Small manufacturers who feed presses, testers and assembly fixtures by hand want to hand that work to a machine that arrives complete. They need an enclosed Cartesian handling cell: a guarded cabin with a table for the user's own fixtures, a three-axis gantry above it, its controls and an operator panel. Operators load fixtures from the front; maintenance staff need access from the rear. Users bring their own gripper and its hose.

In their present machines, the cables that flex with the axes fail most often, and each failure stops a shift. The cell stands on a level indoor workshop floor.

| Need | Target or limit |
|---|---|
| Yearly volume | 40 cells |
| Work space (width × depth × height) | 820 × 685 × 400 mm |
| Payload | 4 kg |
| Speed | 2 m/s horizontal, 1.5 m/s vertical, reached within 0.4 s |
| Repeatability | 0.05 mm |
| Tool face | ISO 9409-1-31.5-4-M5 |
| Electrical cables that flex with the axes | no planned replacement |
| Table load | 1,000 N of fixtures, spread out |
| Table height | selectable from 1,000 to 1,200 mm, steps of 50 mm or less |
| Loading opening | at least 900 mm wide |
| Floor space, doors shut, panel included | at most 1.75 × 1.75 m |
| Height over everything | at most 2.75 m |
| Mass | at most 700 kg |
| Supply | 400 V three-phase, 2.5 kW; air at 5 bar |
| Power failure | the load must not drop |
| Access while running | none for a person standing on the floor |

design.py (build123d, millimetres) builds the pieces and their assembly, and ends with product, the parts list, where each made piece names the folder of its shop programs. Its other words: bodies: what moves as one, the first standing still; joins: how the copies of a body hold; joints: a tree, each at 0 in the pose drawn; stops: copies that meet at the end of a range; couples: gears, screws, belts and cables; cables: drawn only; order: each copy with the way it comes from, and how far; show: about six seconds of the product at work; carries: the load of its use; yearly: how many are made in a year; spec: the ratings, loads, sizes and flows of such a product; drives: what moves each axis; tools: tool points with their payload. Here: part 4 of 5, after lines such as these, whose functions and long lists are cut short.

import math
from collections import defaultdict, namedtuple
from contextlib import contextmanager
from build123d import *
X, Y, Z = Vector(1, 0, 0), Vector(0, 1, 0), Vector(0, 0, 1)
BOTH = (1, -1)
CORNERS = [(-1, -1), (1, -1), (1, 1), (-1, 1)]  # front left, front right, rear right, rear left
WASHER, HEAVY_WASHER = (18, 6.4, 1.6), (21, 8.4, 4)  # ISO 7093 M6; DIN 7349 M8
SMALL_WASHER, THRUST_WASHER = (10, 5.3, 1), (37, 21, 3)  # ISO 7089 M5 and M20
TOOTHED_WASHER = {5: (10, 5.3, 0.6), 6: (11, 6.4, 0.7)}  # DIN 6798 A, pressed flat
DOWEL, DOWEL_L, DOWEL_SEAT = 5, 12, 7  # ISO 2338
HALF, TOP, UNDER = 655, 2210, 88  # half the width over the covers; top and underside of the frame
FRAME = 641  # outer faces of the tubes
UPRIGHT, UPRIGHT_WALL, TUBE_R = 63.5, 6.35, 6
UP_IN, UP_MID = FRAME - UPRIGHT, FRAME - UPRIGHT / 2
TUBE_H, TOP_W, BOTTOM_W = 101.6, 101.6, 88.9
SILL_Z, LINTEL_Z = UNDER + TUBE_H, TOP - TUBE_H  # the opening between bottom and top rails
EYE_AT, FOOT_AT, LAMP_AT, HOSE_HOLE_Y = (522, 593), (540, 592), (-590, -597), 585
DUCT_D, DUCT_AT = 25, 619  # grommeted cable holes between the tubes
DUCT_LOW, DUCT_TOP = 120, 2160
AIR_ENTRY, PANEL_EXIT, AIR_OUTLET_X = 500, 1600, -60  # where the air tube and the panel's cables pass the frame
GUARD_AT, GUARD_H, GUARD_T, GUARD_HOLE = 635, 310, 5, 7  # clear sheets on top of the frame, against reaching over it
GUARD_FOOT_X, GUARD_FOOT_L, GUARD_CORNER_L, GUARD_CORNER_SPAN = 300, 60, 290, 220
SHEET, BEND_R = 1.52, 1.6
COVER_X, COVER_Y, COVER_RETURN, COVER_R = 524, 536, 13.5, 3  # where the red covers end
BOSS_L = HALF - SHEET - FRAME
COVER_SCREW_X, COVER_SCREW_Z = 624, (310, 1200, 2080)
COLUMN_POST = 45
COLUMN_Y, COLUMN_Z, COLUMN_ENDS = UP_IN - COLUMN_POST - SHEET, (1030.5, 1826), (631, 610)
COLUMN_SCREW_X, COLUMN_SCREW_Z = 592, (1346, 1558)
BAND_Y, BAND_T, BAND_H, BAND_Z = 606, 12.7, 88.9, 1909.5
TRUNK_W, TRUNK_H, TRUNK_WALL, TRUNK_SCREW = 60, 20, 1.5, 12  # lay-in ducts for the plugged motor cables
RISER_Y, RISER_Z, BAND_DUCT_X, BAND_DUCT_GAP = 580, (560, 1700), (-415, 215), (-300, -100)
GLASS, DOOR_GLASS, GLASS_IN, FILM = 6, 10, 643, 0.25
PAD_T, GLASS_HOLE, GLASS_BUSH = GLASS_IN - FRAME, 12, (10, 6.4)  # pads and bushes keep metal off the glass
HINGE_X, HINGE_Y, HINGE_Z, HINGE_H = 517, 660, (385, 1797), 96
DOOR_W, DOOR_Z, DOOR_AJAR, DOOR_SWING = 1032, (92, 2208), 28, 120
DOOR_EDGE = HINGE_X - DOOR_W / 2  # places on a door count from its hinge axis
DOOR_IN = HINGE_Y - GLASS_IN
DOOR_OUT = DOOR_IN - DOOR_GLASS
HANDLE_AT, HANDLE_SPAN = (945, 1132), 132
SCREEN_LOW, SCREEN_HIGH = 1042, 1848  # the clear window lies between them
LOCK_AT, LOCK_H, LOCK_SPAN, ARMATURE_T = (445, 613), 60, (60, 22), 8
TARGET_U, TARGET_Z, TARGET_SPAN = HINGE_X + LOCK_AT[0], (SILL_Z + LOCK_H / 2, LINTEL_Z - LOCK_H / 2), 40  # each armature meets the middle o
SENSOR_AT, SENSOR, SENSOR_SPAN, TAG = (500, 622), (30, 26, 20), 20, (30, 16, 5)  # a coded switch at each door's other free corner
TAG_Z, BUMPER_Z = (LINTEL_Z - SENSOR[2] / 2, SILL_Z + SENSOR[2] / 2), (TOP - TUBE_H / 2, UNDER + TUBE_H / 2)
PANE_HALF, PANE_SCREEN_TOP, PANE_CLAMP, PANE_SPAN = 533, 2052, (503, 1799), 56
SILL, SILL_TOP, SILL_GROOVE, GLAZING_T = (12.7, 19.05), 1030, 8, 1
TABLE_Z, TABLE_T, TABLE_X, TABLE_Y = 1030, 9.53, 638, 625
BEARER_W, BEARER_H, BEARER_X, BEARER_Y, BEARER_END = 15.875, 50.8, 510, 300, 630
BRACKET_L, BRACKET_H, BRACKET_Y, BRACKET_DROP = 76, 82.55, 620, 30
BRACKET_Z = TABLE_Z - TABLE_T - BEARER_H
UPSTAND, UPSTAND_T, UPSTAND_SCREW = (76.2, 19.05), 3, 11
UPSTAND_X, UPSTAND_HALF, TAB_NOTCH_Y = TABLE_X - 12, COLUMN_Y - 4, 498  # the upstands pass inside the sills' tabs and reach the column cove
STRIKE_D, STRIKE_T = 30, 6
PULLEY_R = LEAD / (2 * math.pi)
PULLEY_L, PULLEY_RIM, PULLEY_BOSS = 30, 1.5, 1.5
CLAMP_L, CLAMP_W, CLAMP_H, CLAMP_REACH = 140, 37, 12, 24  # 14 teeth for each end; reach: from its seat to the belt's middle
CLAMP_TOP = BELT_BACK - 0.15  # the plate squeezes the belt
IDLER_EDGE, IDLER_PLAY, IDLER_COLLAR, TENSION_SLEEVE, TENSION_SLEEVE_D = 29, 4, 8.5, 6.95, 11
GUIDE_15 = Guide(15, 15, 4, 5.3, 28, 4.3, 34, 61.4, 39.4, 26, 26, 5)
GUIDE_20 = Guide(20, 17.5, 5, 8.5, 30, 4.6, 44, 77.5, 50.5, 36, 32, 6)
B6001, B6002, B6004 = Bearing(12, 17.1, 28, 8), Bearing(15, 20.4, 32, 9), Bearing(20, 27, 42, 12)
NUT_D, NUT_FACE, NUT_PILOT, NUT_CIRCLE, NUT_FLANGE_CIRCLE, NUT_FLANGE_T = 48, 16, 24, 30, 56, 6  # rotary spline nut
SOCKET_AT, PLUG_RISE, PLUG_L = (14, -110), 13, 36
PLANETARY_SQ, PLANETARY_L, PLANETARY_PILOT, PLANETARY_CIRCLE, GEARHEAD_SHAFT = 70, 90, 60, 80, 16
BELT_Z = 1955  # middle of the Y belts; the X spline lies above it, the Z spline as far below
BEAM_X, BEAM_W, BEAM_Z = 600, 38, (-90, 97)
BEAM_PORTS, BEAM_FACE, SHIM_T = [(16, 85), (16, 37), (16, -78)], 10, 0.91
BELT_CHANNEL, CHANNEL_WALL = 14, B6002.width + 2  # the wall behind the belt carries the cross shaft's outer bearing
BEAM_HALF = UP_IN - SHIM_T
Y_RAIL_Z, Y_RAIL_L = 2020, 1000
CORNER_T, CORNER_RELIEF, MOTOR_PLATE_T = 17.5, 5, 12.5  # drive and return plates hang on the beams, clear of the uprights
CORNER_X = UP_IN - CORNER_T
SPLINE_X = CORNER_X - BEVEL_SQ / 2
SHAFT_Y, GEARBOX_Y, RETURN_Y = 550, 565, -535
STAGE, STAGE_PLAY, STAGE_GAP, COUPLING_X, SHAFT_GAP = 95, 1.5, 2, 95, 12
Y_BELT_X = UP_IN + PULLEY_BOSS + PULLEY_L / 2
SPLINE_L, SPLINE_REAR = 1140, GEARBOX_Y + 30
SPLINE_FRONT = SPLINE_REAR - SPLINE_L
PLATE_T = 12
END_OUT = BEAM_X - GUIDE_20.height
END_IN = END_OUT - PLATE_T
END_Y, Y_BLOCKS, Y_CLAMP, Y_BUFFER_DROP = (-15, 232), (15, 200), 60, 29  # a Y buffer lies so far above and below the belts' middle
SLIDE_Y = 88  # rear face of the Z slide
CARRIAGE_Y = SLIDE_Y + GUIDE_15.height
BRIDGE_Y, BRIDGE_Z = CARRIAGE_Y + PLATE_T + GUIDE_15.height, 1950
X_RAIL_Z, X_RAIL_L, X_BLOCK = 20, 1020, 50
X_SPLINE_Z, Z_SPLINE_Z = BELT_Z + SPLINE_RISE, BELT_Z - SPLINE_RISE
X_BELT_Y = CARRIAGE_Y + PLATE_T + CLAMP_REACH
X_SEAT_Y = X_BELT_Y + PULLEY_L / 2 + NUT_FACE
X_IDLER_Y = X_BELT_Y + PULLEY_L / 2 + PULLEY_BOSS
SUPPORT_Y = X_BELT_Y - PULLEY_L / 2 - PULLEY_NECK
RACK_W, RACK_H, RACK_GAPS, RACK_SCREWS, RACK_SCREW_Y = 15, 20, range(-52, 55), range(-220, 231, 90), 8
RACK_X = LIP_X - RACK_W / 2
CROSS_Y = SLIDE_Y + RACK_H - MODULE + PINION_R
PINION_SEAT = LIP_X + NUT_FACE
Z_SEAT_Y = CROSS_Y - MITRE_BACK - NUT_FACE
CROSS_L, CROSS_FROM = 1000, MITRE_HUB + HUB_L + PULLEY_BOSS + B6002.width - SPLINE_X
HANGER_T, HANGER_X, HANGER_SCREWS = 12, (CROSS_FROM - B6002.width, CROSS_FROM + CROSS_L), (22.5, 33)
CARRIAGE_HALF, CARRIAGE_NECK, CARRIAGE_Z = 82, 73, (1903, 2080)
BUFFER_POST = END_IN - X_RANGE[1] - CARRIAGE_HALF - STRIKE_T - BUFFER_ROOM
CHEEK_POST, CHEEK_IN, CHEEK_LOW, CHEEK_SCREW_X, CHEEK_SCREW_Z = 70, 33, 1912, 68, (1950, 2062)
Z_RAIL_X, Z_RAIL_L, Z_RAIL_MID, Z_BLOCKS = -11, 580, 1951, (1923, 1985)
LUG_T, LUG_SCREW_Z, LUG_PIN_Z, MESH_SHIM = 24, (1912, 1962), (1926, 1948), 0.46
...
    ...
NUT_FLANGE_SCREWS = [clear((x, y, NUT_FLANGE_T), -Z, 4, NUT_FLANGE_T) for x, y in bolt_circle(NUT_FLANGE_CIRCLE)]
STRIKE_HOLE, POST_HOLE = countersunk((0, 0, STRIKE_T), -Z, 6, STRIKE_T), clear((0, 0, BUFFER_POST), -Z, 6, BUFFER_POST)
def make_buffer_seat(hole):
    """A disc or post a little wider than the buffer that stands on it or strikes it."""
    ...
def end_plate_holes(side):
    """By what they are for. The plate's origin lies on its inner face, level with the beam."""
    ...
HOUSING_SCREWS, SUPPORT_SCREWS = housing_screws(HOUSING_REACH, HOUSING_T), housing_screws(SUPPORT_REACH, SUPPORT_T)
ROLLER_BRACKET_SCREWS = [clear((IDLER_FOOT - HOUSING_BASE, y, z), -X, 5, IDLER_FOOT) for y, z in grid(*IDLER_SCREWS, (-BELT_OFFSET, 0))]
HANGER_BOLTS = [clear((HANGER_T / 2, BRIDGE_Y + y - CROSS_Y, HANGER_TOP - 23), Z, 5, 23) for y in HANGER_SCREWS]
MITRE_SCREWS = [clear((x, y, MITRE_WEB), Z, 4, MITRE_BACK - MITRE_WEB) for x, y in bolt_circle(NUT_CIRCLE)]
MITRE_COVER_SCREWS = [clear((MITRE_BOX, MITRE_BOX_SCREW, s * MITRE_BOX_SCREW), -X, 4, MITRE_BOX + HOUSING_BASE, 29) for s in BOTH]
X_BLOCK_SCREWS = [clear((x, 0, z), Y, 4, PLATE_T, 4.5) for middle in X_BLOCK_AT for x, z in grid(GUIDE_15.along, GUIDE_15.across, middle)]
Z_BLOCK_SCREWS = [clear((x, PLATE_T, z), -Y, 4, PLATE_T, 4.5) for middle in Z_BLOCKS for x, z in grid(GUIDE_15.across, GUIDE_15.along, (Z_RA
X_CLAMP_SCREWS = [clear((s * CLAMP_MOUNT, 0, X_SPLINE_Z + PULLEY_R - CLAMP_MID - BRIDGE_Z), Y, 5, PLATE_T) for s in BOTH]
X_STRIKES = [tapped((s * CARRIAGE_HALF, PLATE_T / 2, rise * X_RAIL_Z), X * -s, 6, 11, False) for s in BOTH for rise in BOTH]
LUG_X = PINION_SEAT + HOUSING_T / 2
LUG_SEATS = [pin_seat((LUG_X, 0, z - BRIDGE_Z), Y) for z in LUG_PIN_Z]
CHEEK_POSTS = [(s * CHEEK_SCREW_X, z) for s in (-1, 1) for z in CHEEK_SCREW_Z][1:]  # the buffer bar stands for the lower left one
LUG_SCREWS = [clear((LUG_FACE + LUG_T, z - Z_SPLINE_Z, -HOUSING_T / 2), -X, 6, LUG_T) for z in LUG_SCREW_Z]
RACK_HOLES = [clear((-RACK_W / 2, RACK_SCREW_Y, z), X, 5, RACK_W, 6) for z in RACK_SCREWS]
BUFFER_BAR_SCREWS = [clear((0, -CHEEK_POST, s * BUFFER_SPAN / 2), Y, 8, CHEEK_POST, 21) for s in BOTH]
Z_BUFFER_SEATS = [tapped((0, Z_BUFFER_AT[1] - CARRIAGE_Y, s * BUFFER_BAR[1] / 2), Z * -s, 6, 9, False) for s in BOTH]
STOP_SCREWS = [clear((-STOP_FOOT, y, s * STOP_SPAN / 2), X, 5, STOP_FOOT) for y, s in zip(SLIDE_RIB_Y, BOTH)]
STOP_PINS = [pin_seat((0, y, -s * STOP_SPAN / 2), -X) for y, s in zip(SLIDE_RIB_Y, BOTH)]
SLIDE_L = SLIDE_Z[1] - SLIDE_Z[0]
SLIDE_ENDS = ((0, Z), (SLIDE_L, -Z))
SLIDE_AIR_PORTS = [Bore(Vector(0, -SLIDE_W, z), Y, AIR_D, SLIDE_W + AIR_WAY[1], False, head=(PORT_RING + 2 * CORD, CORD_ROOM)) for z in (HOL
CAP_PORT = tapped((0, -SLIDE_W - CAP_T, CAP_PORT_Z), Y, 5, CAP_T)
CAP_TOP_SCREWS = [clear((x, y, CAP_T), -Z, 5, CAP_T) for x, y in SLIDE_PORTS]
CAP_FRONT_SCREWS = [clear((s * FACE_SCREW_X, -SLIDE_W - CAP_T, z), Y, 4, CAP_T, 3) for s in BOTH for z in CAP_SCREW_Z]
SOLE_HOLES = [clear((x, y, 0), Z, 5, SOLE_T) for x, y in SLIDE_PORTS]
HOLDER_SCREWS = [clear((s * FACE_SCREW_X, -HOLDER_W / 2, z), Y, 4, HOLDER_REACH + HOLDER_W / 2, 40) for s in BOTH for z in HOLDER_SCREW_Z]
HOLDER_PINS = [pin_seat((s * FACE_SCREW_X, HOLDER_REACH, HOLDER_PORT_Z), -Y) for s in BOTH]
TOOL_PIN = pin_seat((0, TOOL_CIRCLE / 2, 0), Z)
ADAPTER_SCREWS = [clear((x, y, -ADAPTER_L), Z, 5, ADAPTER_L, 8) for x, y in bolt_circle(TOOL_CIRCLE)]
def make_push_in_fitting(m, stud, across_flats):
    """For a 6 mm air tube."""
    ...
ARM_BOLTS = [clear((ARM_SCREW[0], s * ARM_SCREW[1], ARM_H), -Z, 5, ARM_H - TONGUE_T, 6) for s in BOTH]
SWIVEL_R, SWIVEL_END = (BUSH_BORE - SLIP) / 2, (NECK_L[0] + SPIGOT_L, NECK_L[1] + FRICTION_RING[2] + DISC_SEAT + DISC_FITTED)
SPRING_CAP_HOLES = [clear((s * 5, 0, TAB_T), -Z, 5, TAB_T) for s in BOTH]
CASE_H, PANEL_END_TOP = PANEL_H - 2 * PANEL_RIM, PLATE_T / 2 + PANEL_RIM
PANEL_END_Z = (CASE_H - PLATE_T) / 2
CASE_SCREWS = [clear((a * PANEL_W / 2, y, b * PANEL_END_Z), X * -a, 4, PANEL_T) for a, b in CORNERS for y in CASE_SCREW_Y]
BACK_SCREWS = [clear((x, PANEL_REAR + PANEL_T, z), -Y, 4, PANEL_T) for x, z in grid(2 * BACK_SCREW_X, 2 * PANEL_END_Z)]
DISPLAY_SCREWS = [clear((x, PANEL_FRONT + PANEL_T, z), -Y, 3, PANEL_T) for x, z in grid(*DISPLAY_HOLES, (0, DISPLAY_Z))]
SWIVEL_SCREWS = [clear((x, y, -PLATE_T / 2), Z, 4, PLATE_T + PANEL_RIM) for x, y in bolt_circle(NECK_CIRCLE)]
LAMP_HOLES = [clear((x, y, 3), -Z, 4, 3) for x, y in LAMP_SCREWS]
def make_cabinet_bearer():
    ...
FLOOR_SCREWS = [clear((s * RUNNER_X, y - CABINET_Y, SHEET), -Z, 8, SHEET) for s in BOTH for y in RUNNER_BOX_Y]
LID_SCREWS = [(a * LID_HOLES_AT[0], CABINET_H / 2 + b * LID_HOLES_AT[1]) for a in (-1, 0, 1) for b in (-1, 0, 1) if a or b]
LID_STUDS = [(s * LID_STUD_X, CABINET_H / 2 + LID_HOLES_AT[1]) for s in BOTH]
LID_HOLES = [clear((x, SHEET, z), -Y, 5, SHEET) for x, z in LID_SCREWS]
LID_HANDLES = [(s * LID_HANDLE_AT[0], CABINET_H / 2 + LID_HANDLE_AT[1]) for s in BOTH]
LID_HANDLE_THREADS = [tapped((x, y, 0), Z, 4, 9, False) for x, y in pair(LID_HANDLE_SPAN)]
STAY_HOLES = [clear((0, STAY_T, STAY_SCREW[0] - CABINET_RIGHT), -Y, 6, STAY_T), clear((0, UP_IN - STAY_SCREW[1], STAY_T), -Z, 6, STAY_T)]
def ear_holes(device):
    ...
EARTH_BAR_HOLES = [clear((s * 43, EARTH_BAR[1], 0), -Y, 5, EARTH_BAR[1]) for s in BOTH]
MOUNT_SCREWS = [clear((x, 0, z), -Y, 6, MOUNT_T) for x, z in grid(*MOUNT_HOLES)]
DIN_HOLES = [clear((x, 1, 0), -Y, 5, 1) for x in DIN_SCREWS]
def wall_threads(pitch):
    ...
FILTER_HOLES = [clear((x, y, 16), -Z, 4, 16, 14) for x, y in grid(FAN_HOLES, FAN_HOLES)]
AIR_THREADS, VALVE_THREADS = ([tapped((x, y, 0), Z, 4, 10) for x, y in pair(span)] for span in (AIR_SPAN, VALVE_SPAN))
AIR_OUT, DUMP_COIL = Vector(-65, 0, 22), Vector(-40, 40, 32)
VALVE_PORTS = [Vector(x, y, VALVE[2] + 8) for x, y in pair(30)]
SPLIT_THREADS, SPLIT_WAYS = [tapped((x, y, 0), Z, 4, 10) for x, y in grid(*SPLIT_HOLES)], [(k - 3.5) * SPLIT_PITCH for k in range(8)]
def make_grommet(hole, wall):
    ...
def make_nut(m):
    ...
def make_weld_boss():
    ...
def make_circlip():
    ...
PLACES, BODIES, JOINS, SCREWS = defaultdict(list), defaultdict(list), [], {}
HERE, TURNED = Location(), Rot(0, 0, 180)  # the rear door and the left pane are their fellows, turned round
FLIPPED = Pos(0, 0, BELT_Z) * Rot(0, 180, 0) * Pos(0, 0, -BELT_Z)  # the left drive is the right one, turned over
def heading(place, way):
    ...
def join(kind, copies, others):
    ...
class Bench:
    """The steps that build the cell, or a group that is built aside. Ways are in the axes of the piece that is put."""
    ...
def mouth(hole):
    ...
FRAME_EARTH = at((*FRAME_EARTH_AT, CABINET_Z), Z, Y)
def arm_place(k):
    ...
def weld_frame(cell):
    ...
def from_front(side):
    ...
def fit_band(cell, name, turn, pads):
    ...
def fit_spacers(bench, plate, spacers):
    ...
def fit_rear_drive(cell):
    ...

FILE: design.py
def fit_roller(bench, name, pin, carrier):
    """`pin` has the roller's axis along z and its tension screw along x."""
    roller = Bench(name)
    shell = roller.fit("Return roller", pin * Pos(0, 0, PULLEY_BOSS))
    for k in (1, 2):
        roller.bearing(6001, pin * at((0, 0, IDLER_COLLAR + k * B6001.width), -Z), shell, carrier)
    roller.fit("Roller pin", pin, -Z, 30, carrier)
    roller.fit("Circlip", pin * Pos(0, 0, PIN_CLIP), Z, 10, carrier)
    bench.mount(name, roller, pin, Z, 60)
    sleeve = pin * at((IDLER_EDGE, 0, -CORNER_T / 2), X)
    bench.fit("Washer M6", pin * at((0, 0, -CORNER_T), -Z), Z, 10, carrier)
    bench.screws("Cap", 6, 12, [pin * at((0, 0, -CORNER_T - WASHER[2]), -Z)], carrier)
    bench.fit("Tension sleeve", sleeve, Z, 10, carrier)
    bench.screws("Cap", 6, 30, [sleeve * Pos(0, 0, TENSION_SLEEVE)], carrier)


def fit_guide(bench, name, guide, length, screw, rail, blocks, body):
    """Screws a rail down, and runs its blocks on from its +x end."""
    bench.bolt_on(f"{name} rail", rail, Z, "Cap", screw, guide_rail_holes(guide, length))
    for x in sorted(blocks):
        bench.fit(f"Guide block {guide.width}", rail * Pos(x), X, length / 2 - x + guide.block_l, body)


def fit_side_beams(cell):
    for name, side, s in (("right", HERE, 1), ("left", FLIPPED, -1)):
        beam, place = Bench(), at((s * BEAM_X, 0, BELT_Z), Z, Y * -s)
        beam.bearing(6002, side * at((BEAM_X + BELT_CHANNEL, SHAFT_Y, BELT_Z), X), beam.fit("Side beam", place), "cross shaft")
        fit_guide(beam, "Y", GUIDE_20, Y_RAIL_L, 20, at((s * BEAM_X, 0, Y_RAIL_Z), X * -s, Y), Y_BLOCKS, "bridge")
        corner, plate = Bench(), side * Pos(CORNER_X, RETURN_Y, BELT_Z)
        corner.fit("Return plate", plate)
        fit_spacers(corner, plate, RETURN_SPACERS)
        fit_roller(corner, f"{name} roller", side * at((UP_IN, RETURN_Y, BELT_Z), X, Y), "frame")
        for rise in BOTH:
            corner.strike_pad(plate * at((PLATE_T / 2, IDLER_EDGE, rise * Y_BUFFER_DROP), Y))
        beam.mount(f"{name} return", corner, plate, -X)
        beam.fasten("Cap", 50, plate, spacer_screws(RETURN_SPACERS))
        cell.mount(f"{name} beam", beam, path=[[0, 0, 15], [s * 120, 0, 0]])
        for x in (BEAM_HALF, -UP_IN):
            cell.fit("Beam shim", place * at((x, 0, 0), X), X, 100)
        for face in (place * at((end * (UP_IN + UPRIGHT_WALL), y, z), X * end) for end in BOTH for y, z in BEAM_PORTS):
            cell.fit("Heavy washer M8", face, Z, UPRIGHT)
            cell.screws("Cap", 8, 30, [face * Pos(0, 0, HEAVY_WASHER[2])], sunk=UPRIGHT)


def nut_group(carrier, body, housing, housing_place, nut, head="Cap"):
    group = Bench(carrier)
    group.fit(housing, housing_place)
    group.unit({"Spline nut ring": None, "Spline nut": body}, nut, Z)
    group.fasten(head, 16, nut, NUT_FLANGE_SCREWS)
    return group


def slide_group():
    slide, foot, tool = Bench("slide"), Pos(0, SLIDE_Y, SLIDE_Z[0]), Pos(0, TOOL_Y, SLIDE_Z[0])
    slide.fit("Slide", foot)
    slide.bolt_on("Rack", Pos(RACK_X, SLIDE_Y, Z_SPLINE_Z), Y, "Cap", 16, RACK_HOLES)
    fit_guide(slide, "Z", GUIDE_15, Z_RAIL_L, 16, at((Z_RAIL_X, SLIDE_Y, Z_RAIL_MID), Y, Z), [z - Z_RAIL_MID for z in Z_BLOCKS], "carriage")
    for name, z in zip(("upper stop", "lower stop"), STOP_Z):
        stop, place = Bench("slide"), Pos(-SLIDE_W / 2, SLIDE_Y, z)
        stop.dowels(stop.fit("Slide stop", place), place, STOP_PINS)
        slide.mount(name, stop, way=-X)
        slide.fasten("Cap", 20, place, STOP_SCREWS)
    for (z, along), port in zip(SLIDE_ENDS, SLIDE_AIR_PORTS):  # the plugs are set with sealant
        slide.screws("Set", 6, 6, [foot * at((*AIR_WAY, z + along.Z), -along)])
        slide.fit("Port seal", foot * at(port.at + Y * CORD_ROOM / 2, -Y), Z)
    cap = foot * Pos(0, 0, SLIDE_L)
    slide.bolt_on("Slide cap", cap, -Y, "Cap", 10, CAP_FRONT_SCREWS, 100)
    slide.fasten("Cap", 16, cap, CAP_TOP_SCREWS)
    slide.fit("Air inlet", cap * mouth(CAP_PORT), Z)
    slide.bolt_on("Slide sole", foot * Pos(0, 0, -SOLE_T), -Z, "Cap", 16, SOLE_HOLES)
    holder = Bench("slide")
    holder.dowels(holder.fit("Tool holder", tool), tool, [TOOL_PIN, *HOLDER_PINS])
    holder.screws("Set", 10, 10, [tool * Pos(0, 0, HOLDER_H)])
    slide.mount("tool holder", holder, way=-Y)
    slide.fasten("Cap", 35, tool, HOLDER_SCREWS)
    slide.fit("Pilot seal", tool * Pos(0, 0, TOOL_PILOT_L + CORD_ROOM / 2), -Z)
    slide.bolt_on("Tool adapter", tool, -Z, "Cap", 30, ADAPTER_SCREWS)
    slide.fit("Tool stub", tool * Pos(0, 0, -ADAPTER_L), -Z)
    return slide


def carriage_group():
    carriage, plate = Bench("carriage"), Pos(0, CARRIAGE_Y, BRIDGE_Z)
    carriage.dowels(carriage.fit("Carriage plate", plate), plate, LUG_SEATS)  # pressed while the bare plate lies on the anvil
    for hole in X_STRIKES:
        carriage.strike_pad(plate * mouth(hole))
    carriage.fit("Belt clamp", Pos(0, CARRIAGE_Y + PLATE_T, X_SPLINE_Z + PULLEY_R), Y)
    carriage.fasten("Cap", 20, plate, X_CLAMP_SCREWS)
    carriage.mount("slide", slide_group(), way=-Y)
    carriage.fasten("Cap", 12, plate, Z_BLOCK_SCREWS)
    return carriage

def fit_carriage(bridge):
    plate, bar, place = Pos(0, CARRIAGE_Y, BRIDGE_Z), Bench("carriage"), Pos(Z_BUFFER_AT[0], CARRIAGE_Y, Z_BUFFER_AT[2])
    bridge.mount("carriage", carriage_group(), way=-Y)
    bridge.fasten("Cap", 12, plate, X_BLOCK_SCREWS, "carriage")
    nut = at((PINION_SEAT, CROSS_Y, Z_SPLINE_Z), -X, -Y)
    housing = nut_group("carriage", "pinion", "Pinion housing", nut, nut, "Button")  # low heads pass the slide's lip
    bridge.fit("Mesh shim", at((LUG_X, CARRIAGE_Y, LUG_SCREW_Z[0]), -Y), Z, 120, "carriage")
    bridge.mount("pinion housing", housing, path=[[0, -DOWEL_SEAT, 0], [16, 0, 0], [0, -10, -30], [90, 0, 0]])  # in front of the lower strike pad
    bridge.fasten("Cap", 35, nut, LUG_SCREWS, "carriage")
    with bridge.through(Y * 120):  # the pinion slides into the rack along its teeth
        bridge.bolt_on("Pinion", nut * Pos(0, 0, NUT_FACE), Z, "Cap", 25, nut_face_screws(RACK_W), RACK_W + 5, "pinion")
    bar.fit("Buffer bar", place)
    for hole in Z_BUFFER_SEATS:
        bar.buffer(place * mouth(hole), 12)
    bridge.mount("Z buffers", bar, way=-Y, travel=120)
    bridge.fasten("Cap", 60, place, BUFFER_BAR_SCREWS, "carriage")
    for x, z in CHEEK_POSTS:
        bridge.fit("Standoff M4", at((x, CARRIAGE_Y, z), -Y), Z, 10, "carriage")
    for name, s in (("Right cheek", 1), ("Left cheek", -1)):
        front = CARRIAGE_Y - CHEEK_POST - SHEET
        bridge.fit(name, Pos(s * CARRIAGE_HALF, front, CARRIAGE_Z[1]), -Y, 80, "carriage")
        bridge.screws("Button", 4, 8, [at((s * CHEEK_SCREW_X, front, z), -Y) for z in CHEEK_SCREW_Z], "carriage")


MITRE_APEX = Vector(-SPLINE_X, CROSS_Y, Z_SPLINE_Z)


def fit_mitre_gears(end):
    nut = at((-SPLINE_X, Z_SEAT_Y, Z_SPLINE_Z), Y, Z)
    group = nut_group("bridge", "mitre nut", "Nut housing", at(nut.position, Y, X), nut)
    group.bolt_on("Driving mitre gear", at(MITRE_APEX, -Y, Z), -Z, "Cap", 25, MITRE_SCREWS, body="mitre nut")
    end.mount("mitre nut", group, way=X)
    end.fasten("Cap", 50, PLACES["Nut housing"][-1], HOUSING_SCREWS)
    end.fit("Driven mitre gear", at(MITRE_APEX, X, -Y), Z, body="cross spline")
    end.bolt_on("Mitre cover", Pos(MITRE_APEX), X, "Cap", 50, MITRE_COVER_SCREWS, 100)


def bridge_group():
    bridge = Bench("bridge")
    bridge.fit("Bridge beam", Pos(0, BRIDGE_Y, BRIDGE_Z))
    for s in BOTH:
        fit_guide(bridge, "X", GUIDE_15, X_RAIL_L, 16, at((0, BRIDGE_Y, BRIDGE_Z + s * X_RAIL_Z), -Y, X), (-X_BLOCK, X_BLOCK), "carriage")
    fit_carriage(bridge)
    spline = bridge.fit("Cross spline shaft", at((CROSS_FROM, CROSS_Y, Z_SPLINE_Z), X, -Y), -Z, CROSS_L, "cross spline")
    for x, s in zip(HANGER_X, (-1, 1)):
        hanger, place = Bench("bridge"), Pos(x, CROSS_Y, Z_SPLINE_Z)
        hanger.bearing(6002, place * at((0, 0, 0), X), hanger.fit("Spline hanger", place), "cross spline")
        bridge.mount(f"{'right' if s > 0 else 'left'} hanger", hanger, way=X * s, travel=100)
        bridge.fasten("Cap", 30, place, HANGER_BOLTS)
    for name, s in (("Right end plate", 1), ("Left end plate", -1)):
        end, place, holes = Bench("bridge"), Pos(s * END_IN, 0, BRIDGE_Z), end_plate_holes(s)
        end.dowels(end.fit(name, place), place, holes["dowels"])
        for post in (place * mouth(hole) for hole in holes["posts"]):
            end.fit("Buffer post", post, Z)
            end.buffer(post * Pos(0, 0, BUFFER_POST), 45)
        if s < 0:
            fit_mitre_gears(end)
        bridge.mount(name.lower(), end, way=X * s, travel=100)
        bridge.fasten("Cap", 25, place, holes["beam"])
    bridge.close_hub(["Driven mitre gear-1"], spline, at(MITRE_APEX, X, -Y) * GEAR_HUB, "cross spline")
    return bridge


def fit_gantry(cell):
    cell.mount("bridge", bridge_group(), path=[[0, 0, -400], [0, -1000, 0]])
    for s in BOTH:
        place, holes = Pos(s * END_IN, 0, BRIDGE_Z), end_plate_holes(s)
        with cell.through(*from_front(s)):
            cell.fasten("Cap", 12, place, holes["blocks"], "bridge")
            cell.fit("Belt clamp", at((s * END_OUT, Y_CLAMP, BELT_Z - PULLEY_R), -Z, Y * s), X * -s, CLAMP_L + 20, "bridge")
            cell.fasten("Cap", 20, place, holes["clamp"], "bridge")
    nut = at((SPLINE_X, X_SEAT_Y, X_SPLINE_Z), -Y, Z)
    group = nut_group("bridge", "X pulley", "Nut housing", at(nut.position, -Y, -X), nut)
    group.bolt_on("Nut pulley", nut * Pos(0, 0, NUT_FACE), Z, "Cap", 40, nut_face_screws(PULLEY_L), body="X pulley")
    cell.mount("X pulley", group, way=-X)
    support, place = Bench("bridge"), at((SPLINE_X, SUPPORT_Y, X_SPLINE_Z), Y, -X)
    support.bearing(6004, place * at((0, 0, 0), -Z), support.fit("Pulley support", place), "X pulley")
    with cell.through(*from_front(1)):
        cell.fasten("Cap", 50, PLACES["Nut housing"][-1], HOUSING_SCREWS, "bridge")
        cell.mount("pulley support", support, way=-Y)
        cell.fasten("Cap", 50, place, SUPPORT_SCREWS, "bridge")
    bracket = Pos(-SPLINE_X, X_IDLER_Y, X_SPLINE_Z)
    cell.bolt_on("Roller bracket", bracket, X, "Cap", 25, ROLLER_BRACKET_SCREWS, body="bridge")
    fit_roller(cell, "X roller", at(bracket.position, -Y, X), "bridge")
    for body, side, s, wheel in (("X spline", HERE, 1, "Bevel wheel-1"), ("Z spline", FLIPPED, -1, "Bevel wheel-2")):
        spline = cell.fit("Spline shaft", side * at((SPLINE_X, SPLINE_REAR, X_SPLINE_Z), -Y, Z), Z, 2 * HALF, body)
        tail, place = Bench(), side * Pos(SPLINE_X, SPLINE_FRONT, X_SPLINE_Z)
        tail.bearing(6001, place * at((0, 0, 0), -Y), tail.fit("Tail block", place), body)
        with cell.through(*from_front(s)):
            cell.mount(f"{body} tail", tail, way=-Y, travel=15)
            cell.fasten("Cap", 60, place, TAIL_SCREWS)
            cell.close_hub([wheel], spline, side * Pos(SPLINE_X, GEARBOX_Y, X_SPLINE_Z) * BEVEL_HUB, body)
    cell.fit("X belt", at((SPLINE_X, X_BELT_Y, X_SPLINE_Z), Y, -X), body="bridge", in_place="threaded")
    for s in BOTH:
        cell.fit("Y belt", at((s * Y_BELT_X, SHAFT_Y, BELT_Z), X, -Y), in_place="threaded")
    for clamp, body, s in zip(PLACES["Belt clamp"], ("carriage", "bridge", "bridge"), (0, 1, -1)):
        plate = clamp * Pos(0, CLAMP_W / 2, CLAMP_TOP)
        with cell.through(*((Y * -200, *from_front(s)) if s else ())):
            cell.fit("Clamp plate", plate, Z, 5, body)
        with cell.through(*((Z * -200, *from_front(s)) if s else ())):
            cell.fasten("Cap", 16, plate, CLAMP_PLATE_HOLES, body)
    for s in BOTH:
        for face in (Pos(s * END_IN, 0, BRIDGE_Z) * mouth(hole) for hole in end_plate_holes(s)["buffers"]):
            with cell.through(Z * -200, *from_front(s)):
                cell.fit("Strike pad", face * at((0, 0, STRIKE_T), -Z), -Z, body="bridge")
                cell.buffer(face * Pos(0, 0, STRIKE_T), 20, "bridge")


def fit_ducts(cell):
    for name, place, screws, out in (("Riser duct", at((-UP_IN, RISER_Y, 0), X, Z), RISER_SCREW_Z, [X * TRUNK_H, Y * 300]),
                                     ("Band duct", at((0, BAND_Y + BAND_T, BAND_Z), Y), BAND_DUCT_SCREW_X, [Y * 100])):
        with cell.through(*out):
            base = cell.bolt_on(name, place, Z, "Button", 8, duct_holes(screws), 10)
            join("snap", cell.fit(f"{name} lid", place, Z, 10), base)


def fit_earth_screw(bench, m, length, face):
    bench.fit(f"Toothed washer M{m}", face, Z, 10)
    bench.screws("Cap", m, length, [face * Pos(0, 0, TOOTHED_WASHER[m][2])])


def fit_earth_lug(bench, boss):
    bench.fit("Earth lug", boss * Pos(0, 0, BOSS_L), Z, 10)
    fit_earth_screw(bench, 6, 8, boss * Pos(0, 0, BOSS_L + 1))


def fit_cabinet_wall(box):
    """What the left side carries."""
    with box.through(Z * 20, Y * CABINET_D):
        box.fit("Fan", at((CABINET_LEFT + SHEET, *FAN_AT), X), Z, SIDE_LIP + 5)
    for middle in (FAN_AT, VENT_AT):
        box.bolt_on("Air filter", at((CABINET_LEFT, *middle), -X), Z, "Cap", 10, FILTER_HOLES)
    outside = ((["Main switch", "Main switch knob"], SWITCH_AT, wall_threads(SWITCH_HOLES)), (["Mains inlet"], INLET_AT, wall_threads(INLET_HOLES)),
               (["Cable entry"], SPLIT_AT, SPLIT_THREADS), (["Air unit"], AIR_AT, AIR_THREADS), (["Gripper valve"], VALVE_AT, VALVE_THREADS))
    with box.through(X * SIDE_LIP, Y * CABINET_D):
        for y, z in grid(FAN_HOLES, FAN_HOLES, VENT_AT):
            box.fit("Nut M4", at((CABINET_LEFT + SHEET, y, z), X), Z, 10)
    for parts, middle, threads in outside:
        place = at((CABINET_LEFT, *middle), -X, -Y)
        box.unit(dict.fromkeys(parts), place, Z, 100)
        with box.through(X * SIDE_LIP, Y * CABINET_D):
            box.screws("Button", 4, 10, [place * at(hole.at - Z * SHEET, -Z) for hole in threads])


def fit_lid(cell, place):
    lid, boss = Bench(), at((LID_EARTH_X, place.position.Y, EARTH_BAR_AT[1]), -Y)
    join("weld", lid.fit("Cabinet lid", place), lid.fit("Weld boss", boss, Z))
    fit_earth_lug(lid, boss)
    for handle in (place * at((x, SHEET, z), Y, -X) for x, z in LID_HANDLES):
        lid.fit("Lid handle", handle, Z)
        lid.screws("Button", 4, 8, [handle * at(hole.at - Z * SHEET, -Z) for hole in LID_HANDLE_THREADS])
    cell.mount("lid", lid, way=Y)
    cell.fasten("Button", 10, place, LID_HOLES)


def fit_cabinet(cell):
    box, shell_place = Bench(), Pos(CABINET_X, CABINET_Y, CABINET_Z)
    shell, sides = box.fit("Cabinet shell", shell_place), {}
    for name, s, z in (("Cabinet left side", -1, 0), ("Cabinet right side", 1, CABINET_H)):
        sides[s * LID_HOLES_AT[0], CABINET_H / 2] = side = box.fit(name, shell_place * at((s * CABINET_W / 2, 0, z), X * -s, Y), -Z, 60)
        join("weld", side, shell)
    with box.through(Y * CABINET_D):
        for x, z in grid(*MOUNT_HOLES, (CABINET_X, MOUNT_Z)):
            join("weld", box.fit("Weld boss", at((x, CABINET_Y + SHEET, z), Y), Z), shell)
        boss = at((*SHELL_EARTH_AT, CABINET_Z + SHEET), Z, Y)
        join("weld", box.fit("Weld boss", boss, Z), shell)
    for x, z in LID_STUDS:
        join("weld", box.fit("Hanger stud", shell_place * at((x, CABINET_D, z), Y), Z), shell)
    for x, z in LID_SCREWS:
        join("press", box.fit("Clinch nut", shell_place * at((x, CABINET_D - SHEET, z), -Y), Z), sides.get((x, z), shell))
    join("glue", box.fit("Lid gasket", shell_place * Pos(0, CABINET_D), Y), shell)
    for x in ENTRY_X:
        with box.through(Y * CABINET_D):
            box.fit("Cable gland", Pos(x, ENTRY_Y, CABINET_Z + SHEET), Z, LIP + GLAND_L + 5)
        box.fit("Gland nut", at((x, ENTRY_Y, CABINET_Z), -Z), Z)
    with box.through(Z * LIP, Y * CABINET_D):
        fit_earth_lug(box, boss)
    fit_cabinet_wall(box)
    panel, plate = Bench(), Pos(CABINET_X, MOUNT_Y, MOUNT_Z)
    panel.fit("Mounting plate", plate)
    rail = panel.bolt_on("Device rail", Pos(CABINET_X, MOUNT_Y, DIN_Z), Y, "Button", 8, DIN_HOLES)
    for name, device in CLIPPED.items():
        for x in device.places:
            join("snap", panel.fit(name, Pos(x, MOUNT_Y, DIN_Z), Y), rail)
    for name, device in SCREWED.items():
        for x in device.places:
            panel.bolt_on(name, Pos(x, MOUNT_Y, LOW_ROW), Y, "Button", 10, ear_holes(device))
    board = at((BOARD_X, MOUNT_Y + BOARD_POST, LOW_ROW), Y, -X)
    for x, y in grid(*BOARD_HOLES):
        panel.fit("Standoff M3", board * Pos(x, y, -BOARD_POST), Z, 10)
    panel.fit("Output board", board, Z)
    panel.screws("Cap", 3, 6, [board * Pos(x, y, BOARD_T) for x, y in grid(*BOARD_HOLES)])
    bar = Pos(EARTH_BAR_AT[0], MOUNT_Y, EARTH_BAR_AT[1])
    panel.fit("Earth bar", bar, Y)
    for hole in EARTH_BAR_HOLES:
        fit_earth_screw(panel, 5, 16, bar * at(hole.at, Y))
    box.mount("mounting plate", panel, way=Y, travel=CABINET_D)
    box.fasten("Cap", 16, plate, MOUNT_SCREWS)
    cell.mount("cabinet", box, path=[[0, 0, 60], [0, 400, 0]])
    cell.fasten("Cap", 12, shell_place, FLOOR_SCREWS)
    with cell.through(Z * LIP, Y * CABINET_D):
        fit_earth_lug(cell, FRAME_EARTH)
    cell.bolt_on("Cabinet stay", at((CABINET_RIGHT, UP_IN, STAY_Z), X, Z), Y, "Cap", 12, STAY_HOLES)
    cell.fit("Nut M6", at((CABINET_RIGHT - SHEET, STAY_SCREW[1], STAY_Z), -X), Z, 10)
    fit_lid(cell, shell_place * Pos(0, CABINET_D + LID_GAP))


def fit_table(cell):
    under, bearers = TABLE_Z - TABLE_T, Bench()
    for side in (HERE, TURNED):
        sill = cell.fit("Pane sill", side * Pos(SILL_X, 0, SILL_TOP), X)
        join("glue", cell.fit("Glazing strip", side * Pos(SILL_X, 0, SILL_TOP), Z), sill)
    for tab, (sx, sy) in zip(PLACES["Sill tab"], CORNERS):
        with cell.through(*from_front(sx)):
            cell.fasten("Countersunk", 16, tab, SILL_TAB_HOLES)
    for sx, sy in CORNERS:
        with cell.through(Y * sy * 150):
            cell.bolt_on("Table bracket", at((sx * UP_IN, sy * BRACKET_Y, BRACKET_Z), Z, X * sx), -X, "Cap", 60, BRACKET_SCREWS)
    sides = bearers.fit("Long bearer", at((-BEARER_X, 0, under - BEARER_H / 2), Z, Y))
    middles = [bearers.fit("Cross bearer", Pos(0, s * BEARER_Y, under - BEARER_H / 2), X)[0] for s in BOTH]
    join("weld", middles, sides + bearers.fit("Long bearer", at((BEARER_X, 0, under - BEARER_H / 2), Z, Y), -Y))
    cell.mount("bearers", bearers, way=-Y, travel=2 * HALF)
    for bearer in PLACES["Long bearer"]:
        cell.fasten("Cap", 60, bearer, LONG_BEARER_SCREWS)
    plate = Pos(0, 0, under)  # it passes between the uprights on a slant
    cell.fit("Table plate", plate, turn={"at": [TABLE_X, 0, TABLE_Z], "axis": [0, 1, 0], "angle": 30}, path=[[-88, 0, 10], [0, -2 * HALF, 0]])
    cell.fasten("Countersunk", 16, plate, TABLE_HOLES)
    for side in (HERE, TURNED):
        with cell.through(Z * -20, point(side, X * 150)):
            cell.bolt_on("Table upstand", side * at((UPSTAND_X - UPSTAND[0], 0, under), -Z, Y), Z, "Button", 10, UPSTAND_STOWED)


def fit_glass_bushes(bench, name, glass, holes):
    places = [glass * at(hole.at, hole.along) for hole in holes]
    bench.put([bench.add(name, place) for place in places], places[0], Z, 20)


def fit_door(cell, name, shut, ajar, target_z, tag_z, screens):
    door, leaf = Bench(name), shut * Rot(0, 0, -ajar)
    glass = door.fit(f"{name.capitalize()} glass", leaf)
    fit_glass_bushes(door, "Door bush", leaf, door_glass_holes(target_z))
    join("glue", door.fit("Door tag", leaf * at((HINGE_X + SENSOR_AT[0], DOOR_IN, tag_z), Y), Z), glass)
    for screen, z in screens.items():
        join("glue", door.fit(screen, leaf * at((DOOR_EDGE, DOOR_OUT, z), -Y, X), Z), glass)
    for z in HINGE_Z:
        hinge = leaf * Pos(0, 0, z)
        door.put([door.add("Hinge frame leaf", shut * Pos(0, 0, z), "frame"), door.add("Hinge door leaf", hinge)], hinge, -Y, 20)
        door.fit("Hinge backing", hinge, Y)
        door.fasten("Countersunk", 20, hinge, LEAF_HOLES)
    handle = leaf * Pos(HANDLE_AT[0], DOOR_OUT, HANDLE_AT[1])
    door.fit("Handle", handle, -Y)
    for face in (handle * at(hole.at + Y * DOOR_GLASS, Y) for hole in HANDLE_HOLES):
        door.fit("Glass washer", face, Z)
        door.screws("Button", 6, 20, [face * Pos(0, 0, WASHER[2])])
    inside = leaf * at((TARGET_U, DOOR_IN, target_z), Y)
    outside = leaf * at((TARGET_U, DOOR_OUT - (FILM if target_z < SCREEN_LOW else 0), target_z), -Y)
    for face in (inside, outside):
        door.fit("Armature pad", face, Z)
    door.fit("Lock armature", inside * Pos(0, 0, PAD_T), Z)
    door.bolt_on("Armature plate", outside * Pos(0, 0, PAD_T), Z, "Countersunk", 25, TARGET_PLATE_HOLES)
    cell.mount(name, door, shut, -Y, 60)
    for z in HINGE_Z:
        cell.fasten("Countersunk", 10, shut * Pos(0, 0, z), FRAME_LEAF_HOLES)


def fit_enclosure(cell):
    front = Pos(-HINGE_X, -HINGE_Y)
    fit_door(cell, "front door", front, DOOR_AJAR, TARGET_Z[0], TAG_Z[0], {"Lower screen": DOOR_Z[0], "Upper screen": SCREEN_HIGH})
    fit_door(cell, "rear door", TURNED * front, 0, TARGET_Z[1], TAG_Z[1], {"Lower screen": DOOR_Z[0]})
    for (sx, sy), name in zip(CORNERS, ("Hinge post cover", "Panel post cover", "Hinge post cover", "Plain post cover")):
        cover, facing = Bench(), X * sy
        skin = cover.fit(name, at((sx * HALF, sy * HALF, UNDER), Z, facing))
        for z in COVER_SCREW_Z:
            join("weld", cover.fit("Weld boss", at((sx * COVER_SCREW_X, sy * FRAME, z), Y * sy), -Z), skin)
        cell.mount(skin[0].lower(), cover, way=(sx, sy, 0), travel=100)
        posts = [at((sx * COLUMN_SCREW_X, sy * UP_IN, z), Y * -sy) for z in COLUMN_SCREW_Z]
        with cell.through(Y * -sy * 200, X * sx * 250):
            cell.screws("Cap", 6, 70, [at((sx * COVER_SCREW_X, sy * UP_IN, z), Y * -sy) for z in COVER_SCREW_Z])
            for post in posts:
                cell.fit("Standoff M5", post, Z, 10)
            cell.fit(f"{'Hinge' if sx == sy else 'Lock'} column cover", at((sx * COVER_X, sy * COLUMN_Y, COLUMN_Z[0]), Z, facing), -Y)
            cell.screws("Button", 5, 8, [post * Pos(0, 0, COLUMN_POST + SHEET) for post in posts])
    for side in (HERE, TURNED):
        pads = [side * at((FRAME, s * PANE_CLAMP[0], PANE_CLAMP[1]), X, Y) for s in BOTH]
        for pad in pads:
            cell.fit("Pane pad", pad, Z)
        pane = cell.fit("Side pane", side * Pos(GLASS_IN, 0, PANE_FOOT), path=[[0, 0, 15], [100 * heading(side, X)[0], 0, 0]])
        fit_glass_bushes(cell, "Glass bush", PLACES["Side pane"][-1], PANE_HOLES)
        for pad in pads:
            cell.fit("Pane pad", pad * Pos(0, 0, PAD_T + GLASS), Z)
            cell.bolt_on("Pane clamp", pad * Pos(0, 0, 2 * PAD_T + GLASS), Z, "Button", 20, PANE_CLAMP_HOLES)
        join("glue", cell.fit("Side screen", side * at((GLASS_IN + GLASS, -PANE_HALF, SCREEN_HIGH), X, Y), Z), pane)
    cell.unit({"Lamp column": None, "Lamp lens": None}, Pos(*LAMP_AT, TOP), Z)
    cell.fasten("Button", 8, Pos(*LAMP_AT, TOP), LAMP_HOLES)
    for x, y in grid(2 * EYE_AT[0], 2 * EYE_AT[1]):
        cell.fit("Lifting eye", Pos(x, y, TOP), Z)


def fit_guard(cell):
    sides = [Rot(0, 0, 90 * k) * Pos(0, -GUARD_AT, TOP) for k in range(4)]
    for side in sides:
        for s in BOTH:
            cell.bolt_on("Guard foot", side * Pos(s * GUARD_FOOT_X, 0, 0), Z, "Button", 8, GUARD_FOOT_SCREWS)
        cell.fit("Guard sheet", side, -Y)
        cell.screws("Button", 5, 10, [side * mouth(hole) for hole in GUARD_SHEET_FEET])
    for side in sides:  # lowered in behind the sheets
        cell.fit("Guard corner", side * at((-GUARD_AT, 0, GUARD_H / 2), Y, Z), X, GUARD_H)
    for side in sides:
        cell.screws("Button", 5, 10, [side * mouth(hole) for hole in GUARD_SHEET_ENDS])


PANEL = Pos(PIVOT, -PIVOT, PANEL_Z) * Rot(0, 0, PANEL_TURN)


def fit_panel(cell):
    panel = Bench("panel")
    panel.fit("Panel case", PANEL)
    JOINS.append([*panel.unit({"Touch panel": None, "Touch screen": None}, PANEL * at((0, PANEL_FRONT, DISPLAY_Z), -Y), Z, 70), "glue"])
    panel.fasten("Cap", 6, PANEL, DISPLAY_SCREWS)
    for (x, z), legend, parts in ((STOP_AT, "Stop legend", ("Stop body", "Stop head")), (KEY_AT, "Label holder", ("Key switch body", "Switch key"))):
        face = PANEL * at((x, PANEL_FRONT, z), -Y)
        body = face * Pos(0, 0, LEGEND_T)
        panel.fit(legend, face, Z)
        barrel = panel.unit(dict.fromkeys(parts), body, Z)[:1]
        panel.fit("Button nut", face * at((0, 0, -PANEL_T), -Z), Z, 20)
        join("clamp", panel.fit("Contact block", body, -Z, 10), barrel)  # its own clip grips the barrel
    ends = [PANEL * at((0, 0, s * PANEL_END_Z), Z * s, X * s) for s in BOTH]
    for name, end in zip(("Upper swivel", "Lower swivel"), ends):
        group = Bench("panel")
        group.fit("Panel end", end)
        swivel = group.fit(name, end * Pos(0, 0, PANEL_END_TOP), Z)
        group.fasten("Cap", 25, end, SWIVEL_SCREWS)
        if end is ends[0]:
            neck = end * Pos(0, 0, PANEL_END_TOP + NECK_L[0])
            join("press", group.fit("Dowel 6x16", neck * Pos(0, STOP_PIN_R, -STOP_PIN_SEAT), Z), swivel)
            group.fit("Wave washer", neck, Z)
        panel.mount(name.lower(), group, end, Z)
    panel.fasten("Button", 8, PANEL, CASE_SCREWS)
    panel.bolt_on("Panel back", PANEL, Y, "Button", 8, BACK_SCREWS)
    upper, lower, below = Bench(), Bench(), arm_place(1)
    join("press", upper.fit("Panel arm", arm_place(0)), upper.fit("Swivel bush", arm_place(0), -Z))
    panel.mount("upper arm", upper, arm_place(0), Z)
    arm = lower.fit("Lower panel arm", below)
    join("press", arm, lower.fit("Swivel bush", below * at((0, 0, BRAKE_FLOOR), -Z), -Z))
    join("glue", lower.fit("Friction ring", below * at((0, 0, 0), -Z), Z), arm)
    panel.mount("lower arm", lower, below, Z)
    panel.fit("Thrust washer", below * Pos(0, 0, DISC_SEAT - THRUST_WASHER[2]), Z)
    panel.fit("Disc spring", below * Pos(0, 0, DISC_SEAT), Z)
    panel.bolt_on("Spring cap", PLACES["Lower swivel"][0] * Pos(0, 0, SWIVEL_END[1]), Z, "Cap", 16, SPRING_CAP_HOLES)
    cell.mount("operator panel", panel, arm_place(0), -X, 100)
    for k in range(2):
        cell.fasten("Cap", 30, arm_place(k), ARM_BOLTS)


CELL = Bench()
weld_frame(CELL)
fit_band(CELL, "Rear band", HERE, PLACES["Band pad"][2:])
fit_side_beams(CELL)
fit_rear_drive(CELL)
fit_gantry(CELL)
fit_band(CELL, "Front band", TURNED, PLACES["Band pad"][:2])
fit_ducts(CELL)
fit_cabinet(CELL)
fit_table(CELL)
fit_enclosure(CELL)
fit_guard(CELL)
fit_panel(CELL)

# ---------------------------------------------------------------- wiring

BEND = 3.1  # a cable's bends, in diameters
POWER, ENCODER, MAINS = (8, "orange rubber"), (6, "green rubber"), (6, "black rubber")  # sheathed: each carries all cores of its load
CONTROL, FIELD, PENDANT = (4, "dark grey rubber"), (4, "grey rubber"), (4.5, "grey rubber")
EARTH, AIR_TUBE = (3.4, "green-yellow rubber"), (6, "blue plastic")
CABINET_RUN, BOARD_RUN, BEHIND_COVER, INLET_BACK = 280, 345, FRAME + BOSS_L / 2, Vector(CABINET_LEFT + 25, *INLET_AT)


def cable(kind, corners, in_panel=()):
    """Straight runs between corners, with a bend at each. Corners `in_panel` turn with the operator panel."""
    d, finish = kind
    points = [Vector(p) for p in corners] + [point(PANEL, p) for p in in_panel]
    bodies = ["frame"] * len(corners) + ["panel"] * len(in_panel)
    ways = [(b - a).normalized() for a, b in zip(points, points[1:])]
    through = [[bodies[0], points[0], ways[0]]]
    for body, p, before, after in zip(bodies[1:], points[1:], ways, ways[1:]):
        lead = BEND * d * math.tan(math.radians(before.get_angle(after)) / 2)
        through += [[body, p - before * lead, before], [body, p + after * lead, after]]
    return {"d": d, "finish": finish, "through": through + [[bodies[-1], points[-1], ways[-1]]]}


def terminal(name, side, dx=0, deep=20, k=0):
    """On the top (side 1) or underside of a device in the cabinet."""
    device, z = (CLIPPED[name], DIN_Z) if name in CLIPPED else (SCREWED[name], LOW_ROW)
    return Vector(device.places[k] + dx, MOUNT_Y + deep, z + side * device.h / 2)


def board_terminal(x, side):
    return point(PLACES["Output board"][0], (x, side * BOARD_TERMINAL_Y, BOARD_T + CONTROL[0] / 2))


def loom(kind, a, b, level):
    return cable(kind, [a, (a.X, a.Y, level), (b.X, b.Y, level), b])


def on_piece(name, local):
    return point(PLACES[name][0], local)


def motor_cables():
    """Ready-made leads: through the split entry, laid into the ducts up the rear left upright and behind the band, and over the band to their plugs."""
    cables, plugs, amplifier = [], PLACES["Motor plug"], SCREWED["Servo amplifier"]
    riser, behind, over = TRUNK_H / 2 + 1 - UP_IN, BAND_Y + BAND_T + TRUNK_H / 2, BAND_Z + BAND_H / 2 + 36
    for k, (kind, plug) in enumerate(zip((POWER, ENCODER) * 2 + (ENCODER, POWER), (plugs[k] for k in (4, 5, 0, 1, 3, 2)))):  # Z, Y, X
        x, y, z = amplifier.places[k // 2], SPLIT_AT[0], SPLIT_AT[1] + SPLIT_WAYS[k]
        lane, turn, rise = (k - 2.5) * 8.5, COLUMN_Z[1] - 16 - 10 * k, 10 * k - 490
        end = point(plug, (PLUG_L, 0, PLUG_RISE))
        lead = point(plug, (PLUG_L + 44 + 12 * (kind == ENCODER), 0, PLUG_RISE))
        drop = [(lead.X, behind, over), (lead.X, lead.Y, over)] if lead.Z < over else [(lead.X, behind, lead.Z)]
        cables.append(cable(kind, [(x, MOUNT_Y + amplifier.deep, z), (x, y, z), (CABINET_LEFT - SPLIT_T - 8, y, z), (riser, RISER_Y + lane, z), (riser, RISER_Y + lane, turn),
                                   (-535, behind, turn), (rise, behind, turn), (rise, behind, BAND_Z - lane), (lead.X, behind, BAND_Z - lane), *drop, lead, end]))
    return cables

def field_cables():
    """They end in plug-in terminals, and are drawn through the frame's tubes."""
    def leave(k, s, lane):
        """From the terminal row down a gland, then along the rear bottom rail toward side `s`, behind the foot."""
        (dy, dz), start = lane, terminal("Terminal row", -1, 7 * k - 46)
        x, y, z = ENTRY_X[s > 0] + s * dz, ENTRY_Y + dy, DUCT_LOW + dz
        level = CABINET_RUN + 5 * (k - 6)
        return [start, (start.X, start.Y, level), (x, y, level), (x, y, z), (x + s * 60, y, z), (x + s * 160, DUCT_AT + dy, z)]

    def to_front(k, s, lane, y):
        x, z = s * (UP_MID + lane[0]), DUCT_LOW + lane[1]
        return [*leave(k, s, lane), (x, DUCT_AT + lane[0], z), (x, y, z)]

    def to_panel(k, s):
        x, skin, axis = UP_MID + 3 * s, 1.7 * s - BEHIND_COVER, Vector(PIVOT + 1.7 * s, 1.7 * s - PIVOT, ARM_Z[0])
        return [*to_front(k, 1, (3 * s, 4), -618), (x, -618, PANEL_EXIT - 21), (x, skin, PANEL_EXIT + 9), (x, skin, PANEL_EXIT + 50),
                (BEHIND_COVER + 1.7 * s, skin, ARM_Z[0] - 50), (BEHIND_COVER + 1.7 * s, skin, ARM_Z[0] + ARM_DUCT), axis + Z * ARM_DUCT]

    (lock_x, lock_y), (switch_x, switch_y), behind, inside = LOCK_AT, SENSOR_AT, PANEL_REAR - 7.5, UP_MID - 6
    down = {s: polar(2.4 * s, 45 - PANEL_TURN) for s in BOTH}
    return [
        cable(FIELD, [*to_front(0, -1, (-6, -2), LAMP_AT[1]), (-inside, LAMP_AT[1], TOP)]),
        cable(FIELD, [*leave(1, -1, (-3, 4)), (-inside, DUCT_AT - 3, DUCT_LOW + 4), (-inside, DUCT_AT - 3, DUCT_TOP), (-lock_x, lock_y, DUCT_TOP), (-lock_x, lock_y, LINTEL_Z)]),
        cable(FIELD, [*leave(2, -1, (3, 4)), (-switch_x, switch_y, DUCT_LOW + 4), (-switch_x, switch_y, SILL_Z)]),
        cable(FIELD, [*to_front(3, 1, (0, -5), -DUCT_AT), (lock_x, -lock_y, DUCT_LOW - 5), (lock_x, -lock_y, SILL_Z)]),
        cable(FIELD, [*to_front(4, 1, (-6, -2), -602), (inside, -602, DUCT_TOP - 100), (inside, -switch_y, DUCT_TOP), (switch_x, -switch_y, DUCT_TOP), (switch_x, -switch_y, LINTEL_Z)]),
        cable(PENDANT, to_panel(5, -1), [(*down[-1], DISPLAY_Z + DISPLAY_BODY[1] / 2)]),
        cable(PENDANT, to_panel(6, 1), [(*down[1], 112), (0, behind, 90), (STOP_AT[0], behind, STOP_AT[1]), (STOP_AT[0], PANEL_FRONT + 46.5, STOP_AT[1])]),
        cable(CONTROL, [], [(STOP_AT[0] + 10, -15, STOP_AT[1]), (KEY_AT[0] - 10, -15, KEY_AT[1])])]


def air_lines():
    """The valves' leads, and the tube from the air unit over the gripper valve to the outlet. The hose from there to the slide's cap comes with the user's tool."""
    def out(k, way):
        start, z = terminal("Terminal row", -1, 7 * k - 46, 30), SPLIT_AT[1] + way
        return [start, (start.X, start.Y, z), (start.X, SPLIT_AT[0], z), (coil.X, SPLIT_AT[0], z)]

    source, coil, (feed, work) = on_piece("Air unit", AIR_OUT), on_piece("Air unit", DUMP_COIL), (on_piece("Gripper valve", port) for port in VALVE_PORTS)
    return [cable(FIELD, [*out(0, SPLIT_WAYS[7]), (coil.X, VALVE_AT[0] + VALVE[0] / 2, SPLIT_AT[1] + SPLIT_WAYS[7])]),
            cable(FIELD, [*out(1, SPLIT_WAYS[6]), coil + Y * 30, coil]),
            cable(AIR_TUBE, [source, source + Y * 25, source + (-50, 25, 0), (source.X - 50, feed.Y, feed.Z), feed]),
            cable(AIR_TUBE, [work, (-UP_MID, work.Y, AIR_ENTRY), (-UP_MID, 606, AIR_ENTRY), (-UP_MID, 606, DUCT_TOP), (-UP_MID, -DUCT_AT, DUCT_TOP),
                             (AIR_OUTLET_X, -DUCT_AT, DUCT_TOP), on_piece("Air outlet", (0, 0, -20))])]


def cabinet_looms():
    t, wall, amplifier = terminal, CABINET_LEFT, "Servo amplifier"
    inlet, switch, breaker = INLET_BACK, Vector(wall + 55, *SWITCH_AT), t("Circuit breaker", 1)
    fan, fan_feed = Vector(wall + 20, FAN_AT[0] - 60, FAN_AT[1]), t("Terminal row", 1, -6)
    looms = [
        cable(MAINS, [inlet + Z * 10, inlet + (60, 0, 10), switch + (30, 0, -10), switch - Z * 10]),
        cable(MAINS, [switch + Z * 10, (breaker.X, switch.Y, switch.Z + 10), (breaker.X, switch.Y, 765), (breaker.X, breaker.Y, 765), breaker]),
        loom(MAINS, t("Circuit breaker", -1, 15), t("Mains filter", 1, -10), 575),
        loom(MAINS, t("Mains filter", 1, 10, 60), t("Contactor", -1, -10, 45), 560),
        loom(MAINS, t("Contactor", 1), t("Contactor", 1, k=1), 745),
        loom(MAINS, t("Contactor", -1, -10, 45, 1), t(amplifier, 1, -10, 100), 585),
        loom(MAINS, t(amplifier, 1, 10, 20, 2), t("Braking resistor", 1), 545),
        loom(MAINS, t("Circuit breaker", -1, 15, 35), t("Power supply", -1, 0, 35), 595),
        loom(CONTROL, t("Power supply", 1), t("Terminal row", 1, -18), 760),
        loom(CONTROL, t("Terminal row", 1, -30), t("Safety controller", 1), 748),
        loom(CONTROL, t("Terminal row", 1, 30), t("Path controller", 1), 752),
        cable(CONTROL, [fan_feed, (fan_feed.X, fan_feed.Y, 775), (fan.X, fan.Y - 30, 775), fan - Y * 30, fan]),
        loom(CONTROL, t("Safety controller", -1, -15, 60), t(amplifier, 1, 0, 60, 2), 575),
        loom(CONTROL, t("Safety controller", -1, 0, 80), board_terminal(BOARD_RELAY_X, -1), BOARD_RUN + BOARD_RELAY_X / 2),
        loom(CONTROL, t("Path controller", -1, -40, 50), t(amplifier, 1, 10, 130, 2), 555),
        loom(CONTROL, t("Path controller", -1, 40), t("Input module", -1), 610),
        loom(CONTROL, t("Input module", 1), t("Input module", 1, k=1), 745),
        loom(CONTROL, t("Input module", -1, k=1), t("Output module", -1), 610),
        loom(CONTROL, t("Output module", 1), t("Output module", 1, k=1), 745),
        loom(CONTROL, t("Output module", -1, k=1), board_terminal(BOARD_INPUT_X, 1), 560),
        loom(CONTROL, t("Terminal row", -1, 42), board_terminal(BOARD_SUPPLY_X, 1), 570)]
    for k in range(2):
        looms += [loom(MAINS, t(amplifier, 1, 10, 160, k), t(amplifier, 1, -10, 160, k + 1), 540),
                  loom(CONTROL, t(amplifier, 1, 10, 130, k), t(amplifier, 1, -10, 130, k + 1), 530),
                  loom(CONTROL, t("Safety controller", -1, 10 - 20 * k), t("Contactor", -1, 10, k=k), 606 + 6 * k)]
    return looms + [loom(CONTROL, board_terminal(x, -1), t("Terminal row", -1, 36 - 6 * k, 13), BOARD_RUN + x / 2) for k, x in enumerate(BOARD_OUTPUT_X[::-1])]


def earth_wires():
    supply, to_frame, to_shell, to_lid = (point(PLACES["Earth bar"][0], (x, EARTH_BAR[1], 0)) for x in EARTH_WAYS)
    shell, frame, lid = (point(place, (-20, 0, 2.6)) for place in PLACES["Earth lug"])
    pin = INLET_BACK - Z * 10
    return [cable(EARTH, [pin, (supply.X, pin.Y, pin.Z), (supply.X, pin.Y, supply.Z), supply]),
            *(cable(EARTH, [way, way + Y * 35, lug - Y * 35, lug]) for way, lug in ((to_frame, frame), (to_shell, shell))),
            cable(EARTH, [to_lid, to_lid + Y * 200, to_lid + (0, 200, 200), (to_lid.X, lid.Y, lid.Z + 200), (to_lid.X, lid.Y, lid.Z), lid])]  # with a loop, to set the lid down


# ---------------------------------------------------------------- assembly


def placed(name, piece):
    return [place * piece for place in PLACES[name]]


if __name__ == "__main__":
    assembly = Compound(children=[
        *placed("Front bottom rail", make_cross_rail(False, -1)),  # Front bottom rail
        *placed("Front right upright", make_upright(1, -1)),  # Front right upright
        *placed("Front left upright", make_upright(-1, -1)),  # Front left upright
        *placed("Front top rail", make_cross_rail(True, -1)),  # Front top rail
        *placed("Side bottom rail", make_side_rail(BOTTOM_W)),  # Side bottom rail
        *placed("Side top rail", make_side_rail(TOP_W)),  # Side top rail
        *placed("Rear right upright", make_upright(1, 1)),  # Rear right upright
        *placed("Rear left upright", make_upright(-1, 1)),  # Rear left upright
        *placed("Rear bottom rail", make_cross_rail(False, 1)),  # Rear bottom rail
        *placed("Rear top rail", make_cross_rail(True, 1)),  # Rear top rail
        *placed("Threaded sleeve", make_threaded_sleeve()),  # Threaded sleeve
        *placed("Corner cap", make_corner_cap()),  # Corner cap
        *placed("Band pad", make_band_pad()),  # Band pad
        *placed("Pane tab", make_pane_tab()),  # Pane tab
        *placed("Sill tab", make_sill_tab()),  # Sill tab
        *placed("Hinge strap", make_hinge_strap()),  # Hinge strap
        *placed("Arm tongue", make_arm_tongue()),  # Arm tongue
        *placed("Cabinet bearer", make_cabinet_bearer()),  # Cabinet bearer
        *placed("Weld boss", make_weld_boss()),  # Weld boss
        *placed("Frame grommet", make_grommet(DUCT_D, UPRIGHT_WALL)),  # Frame grommet
        *placed("Foot disc", make_foot_disc()),  # Foot disc
        *placed("Foot stem", make_foot_stem()),  # Foot stem
        *placed("Nut M20", make_nut(20)),  # Nut M20
        *placed("Door lock", make_door_lock()),  # Door lock
        *placed("Door switch", make_door_switch()),  # Door switch
        *placed("Door bumper", make_door_bumper()),  # Door bumper
        *placed("Air outlet", make_push_in_fitting(14, 20, 17)),  # Air outlet
        *placed("Rear band", make_band(True)),  # Rear band
        *placed("Motor plate", make_motor_plate()),  # Motor plate
        *placed("Jack block", make_jack_block()),  # Jack block
        *placed("Inner ring 6002", make_inner_ring(B6002)),  # Inner ring 6002
        *placed("Outer ring 6002", make_outer_ring(B6002)),  # Outer ring 6002
        *placed("Cross shaft", make_cross_shaft()),  # Cross shaft
        *placed("Key 5x25", make_key(5, 25)),  # Key 5x25
        *placed("Shaft pulley", make_keyed_pulley()),  # Shaft pulley
        *placed("Planetary case", make_planetary_case()),  # Planetary case
        *placed("Planetary sun", make_planetary_sun()),  # Planetary sun
        *placed("Planetary carrier", make_planetary_carrier()),  # Planetary carrier
        *placed("Small washer M5", make_ring(*SMALL_WASHER)),  # Small washer M5
        *placed("Stage pulley", make_clamp_pulley(B6002.bore)),  # Stage pulley
        *placed("Gearhead pulley", make_clamp_pulley(GEARHEAD_SHAFT)),  # Gearhead pulley
        *placed("Stage belt", make_belt(STAGE)),  # Stage belt
        *placed("Coupling base", make_coupling_half(COUPLING_THREADS)),  # Coupling base
        *placed("Shaft extension", make_shaft_extension()),  # Shaft extension
        *placed("Coupling cap", make_coupling_half(COUPLING_SCREWS)),  # Coupling cap
        *placed("Motor stator", make_motor_stator()),  # Motor stator
        *placed("Motor rotor", make_motor_rotor()),  # Motor rotor
        *placed("Motor plug", make_motor_plug()),  # Motor plug
        *placed("Drive plate", make_drive_plate()),  # Drive plate
        *placed("Bevel case", make_bevel_case()),  # Bevel case
        *placed("Bevel pinion", make_bevel_pinion()),  # Bevel pinion
        *placed("Bevel wheel", make_bevel_wheel()),  # Bevel wheel
        *placed("Return plate", make_return_plate()),  # Return plate
        *placed("Plate spacer", make_plate_spacer()),  # Plate spacer
        *placed("Strike pad", make_buffer_seat(STRIKE_HOLE)),  # Strike pad
        *placed("Return roller", make_return_roller()),  # Return roller
        *placed("Inner ring 6001", make_inner_ring(B6001)),  # Inner ring 6001
        *placed("Outer ring 6001", make_outer_ring(B6001)),  # Outer ring 6001
        *placed("Roller pin", make_roller_pin()),  # Roller pin
        *placed("Circlip", make_circlip()),  # Circlip
        *placed("Washer M6", make_ring(*WASHER)),  # Washer M6
        *placed("Tension sleeve", make_tension_sleeve()),  # Tension sleeve
        *placed("Side beam", make_side_beam()),  # Side beam
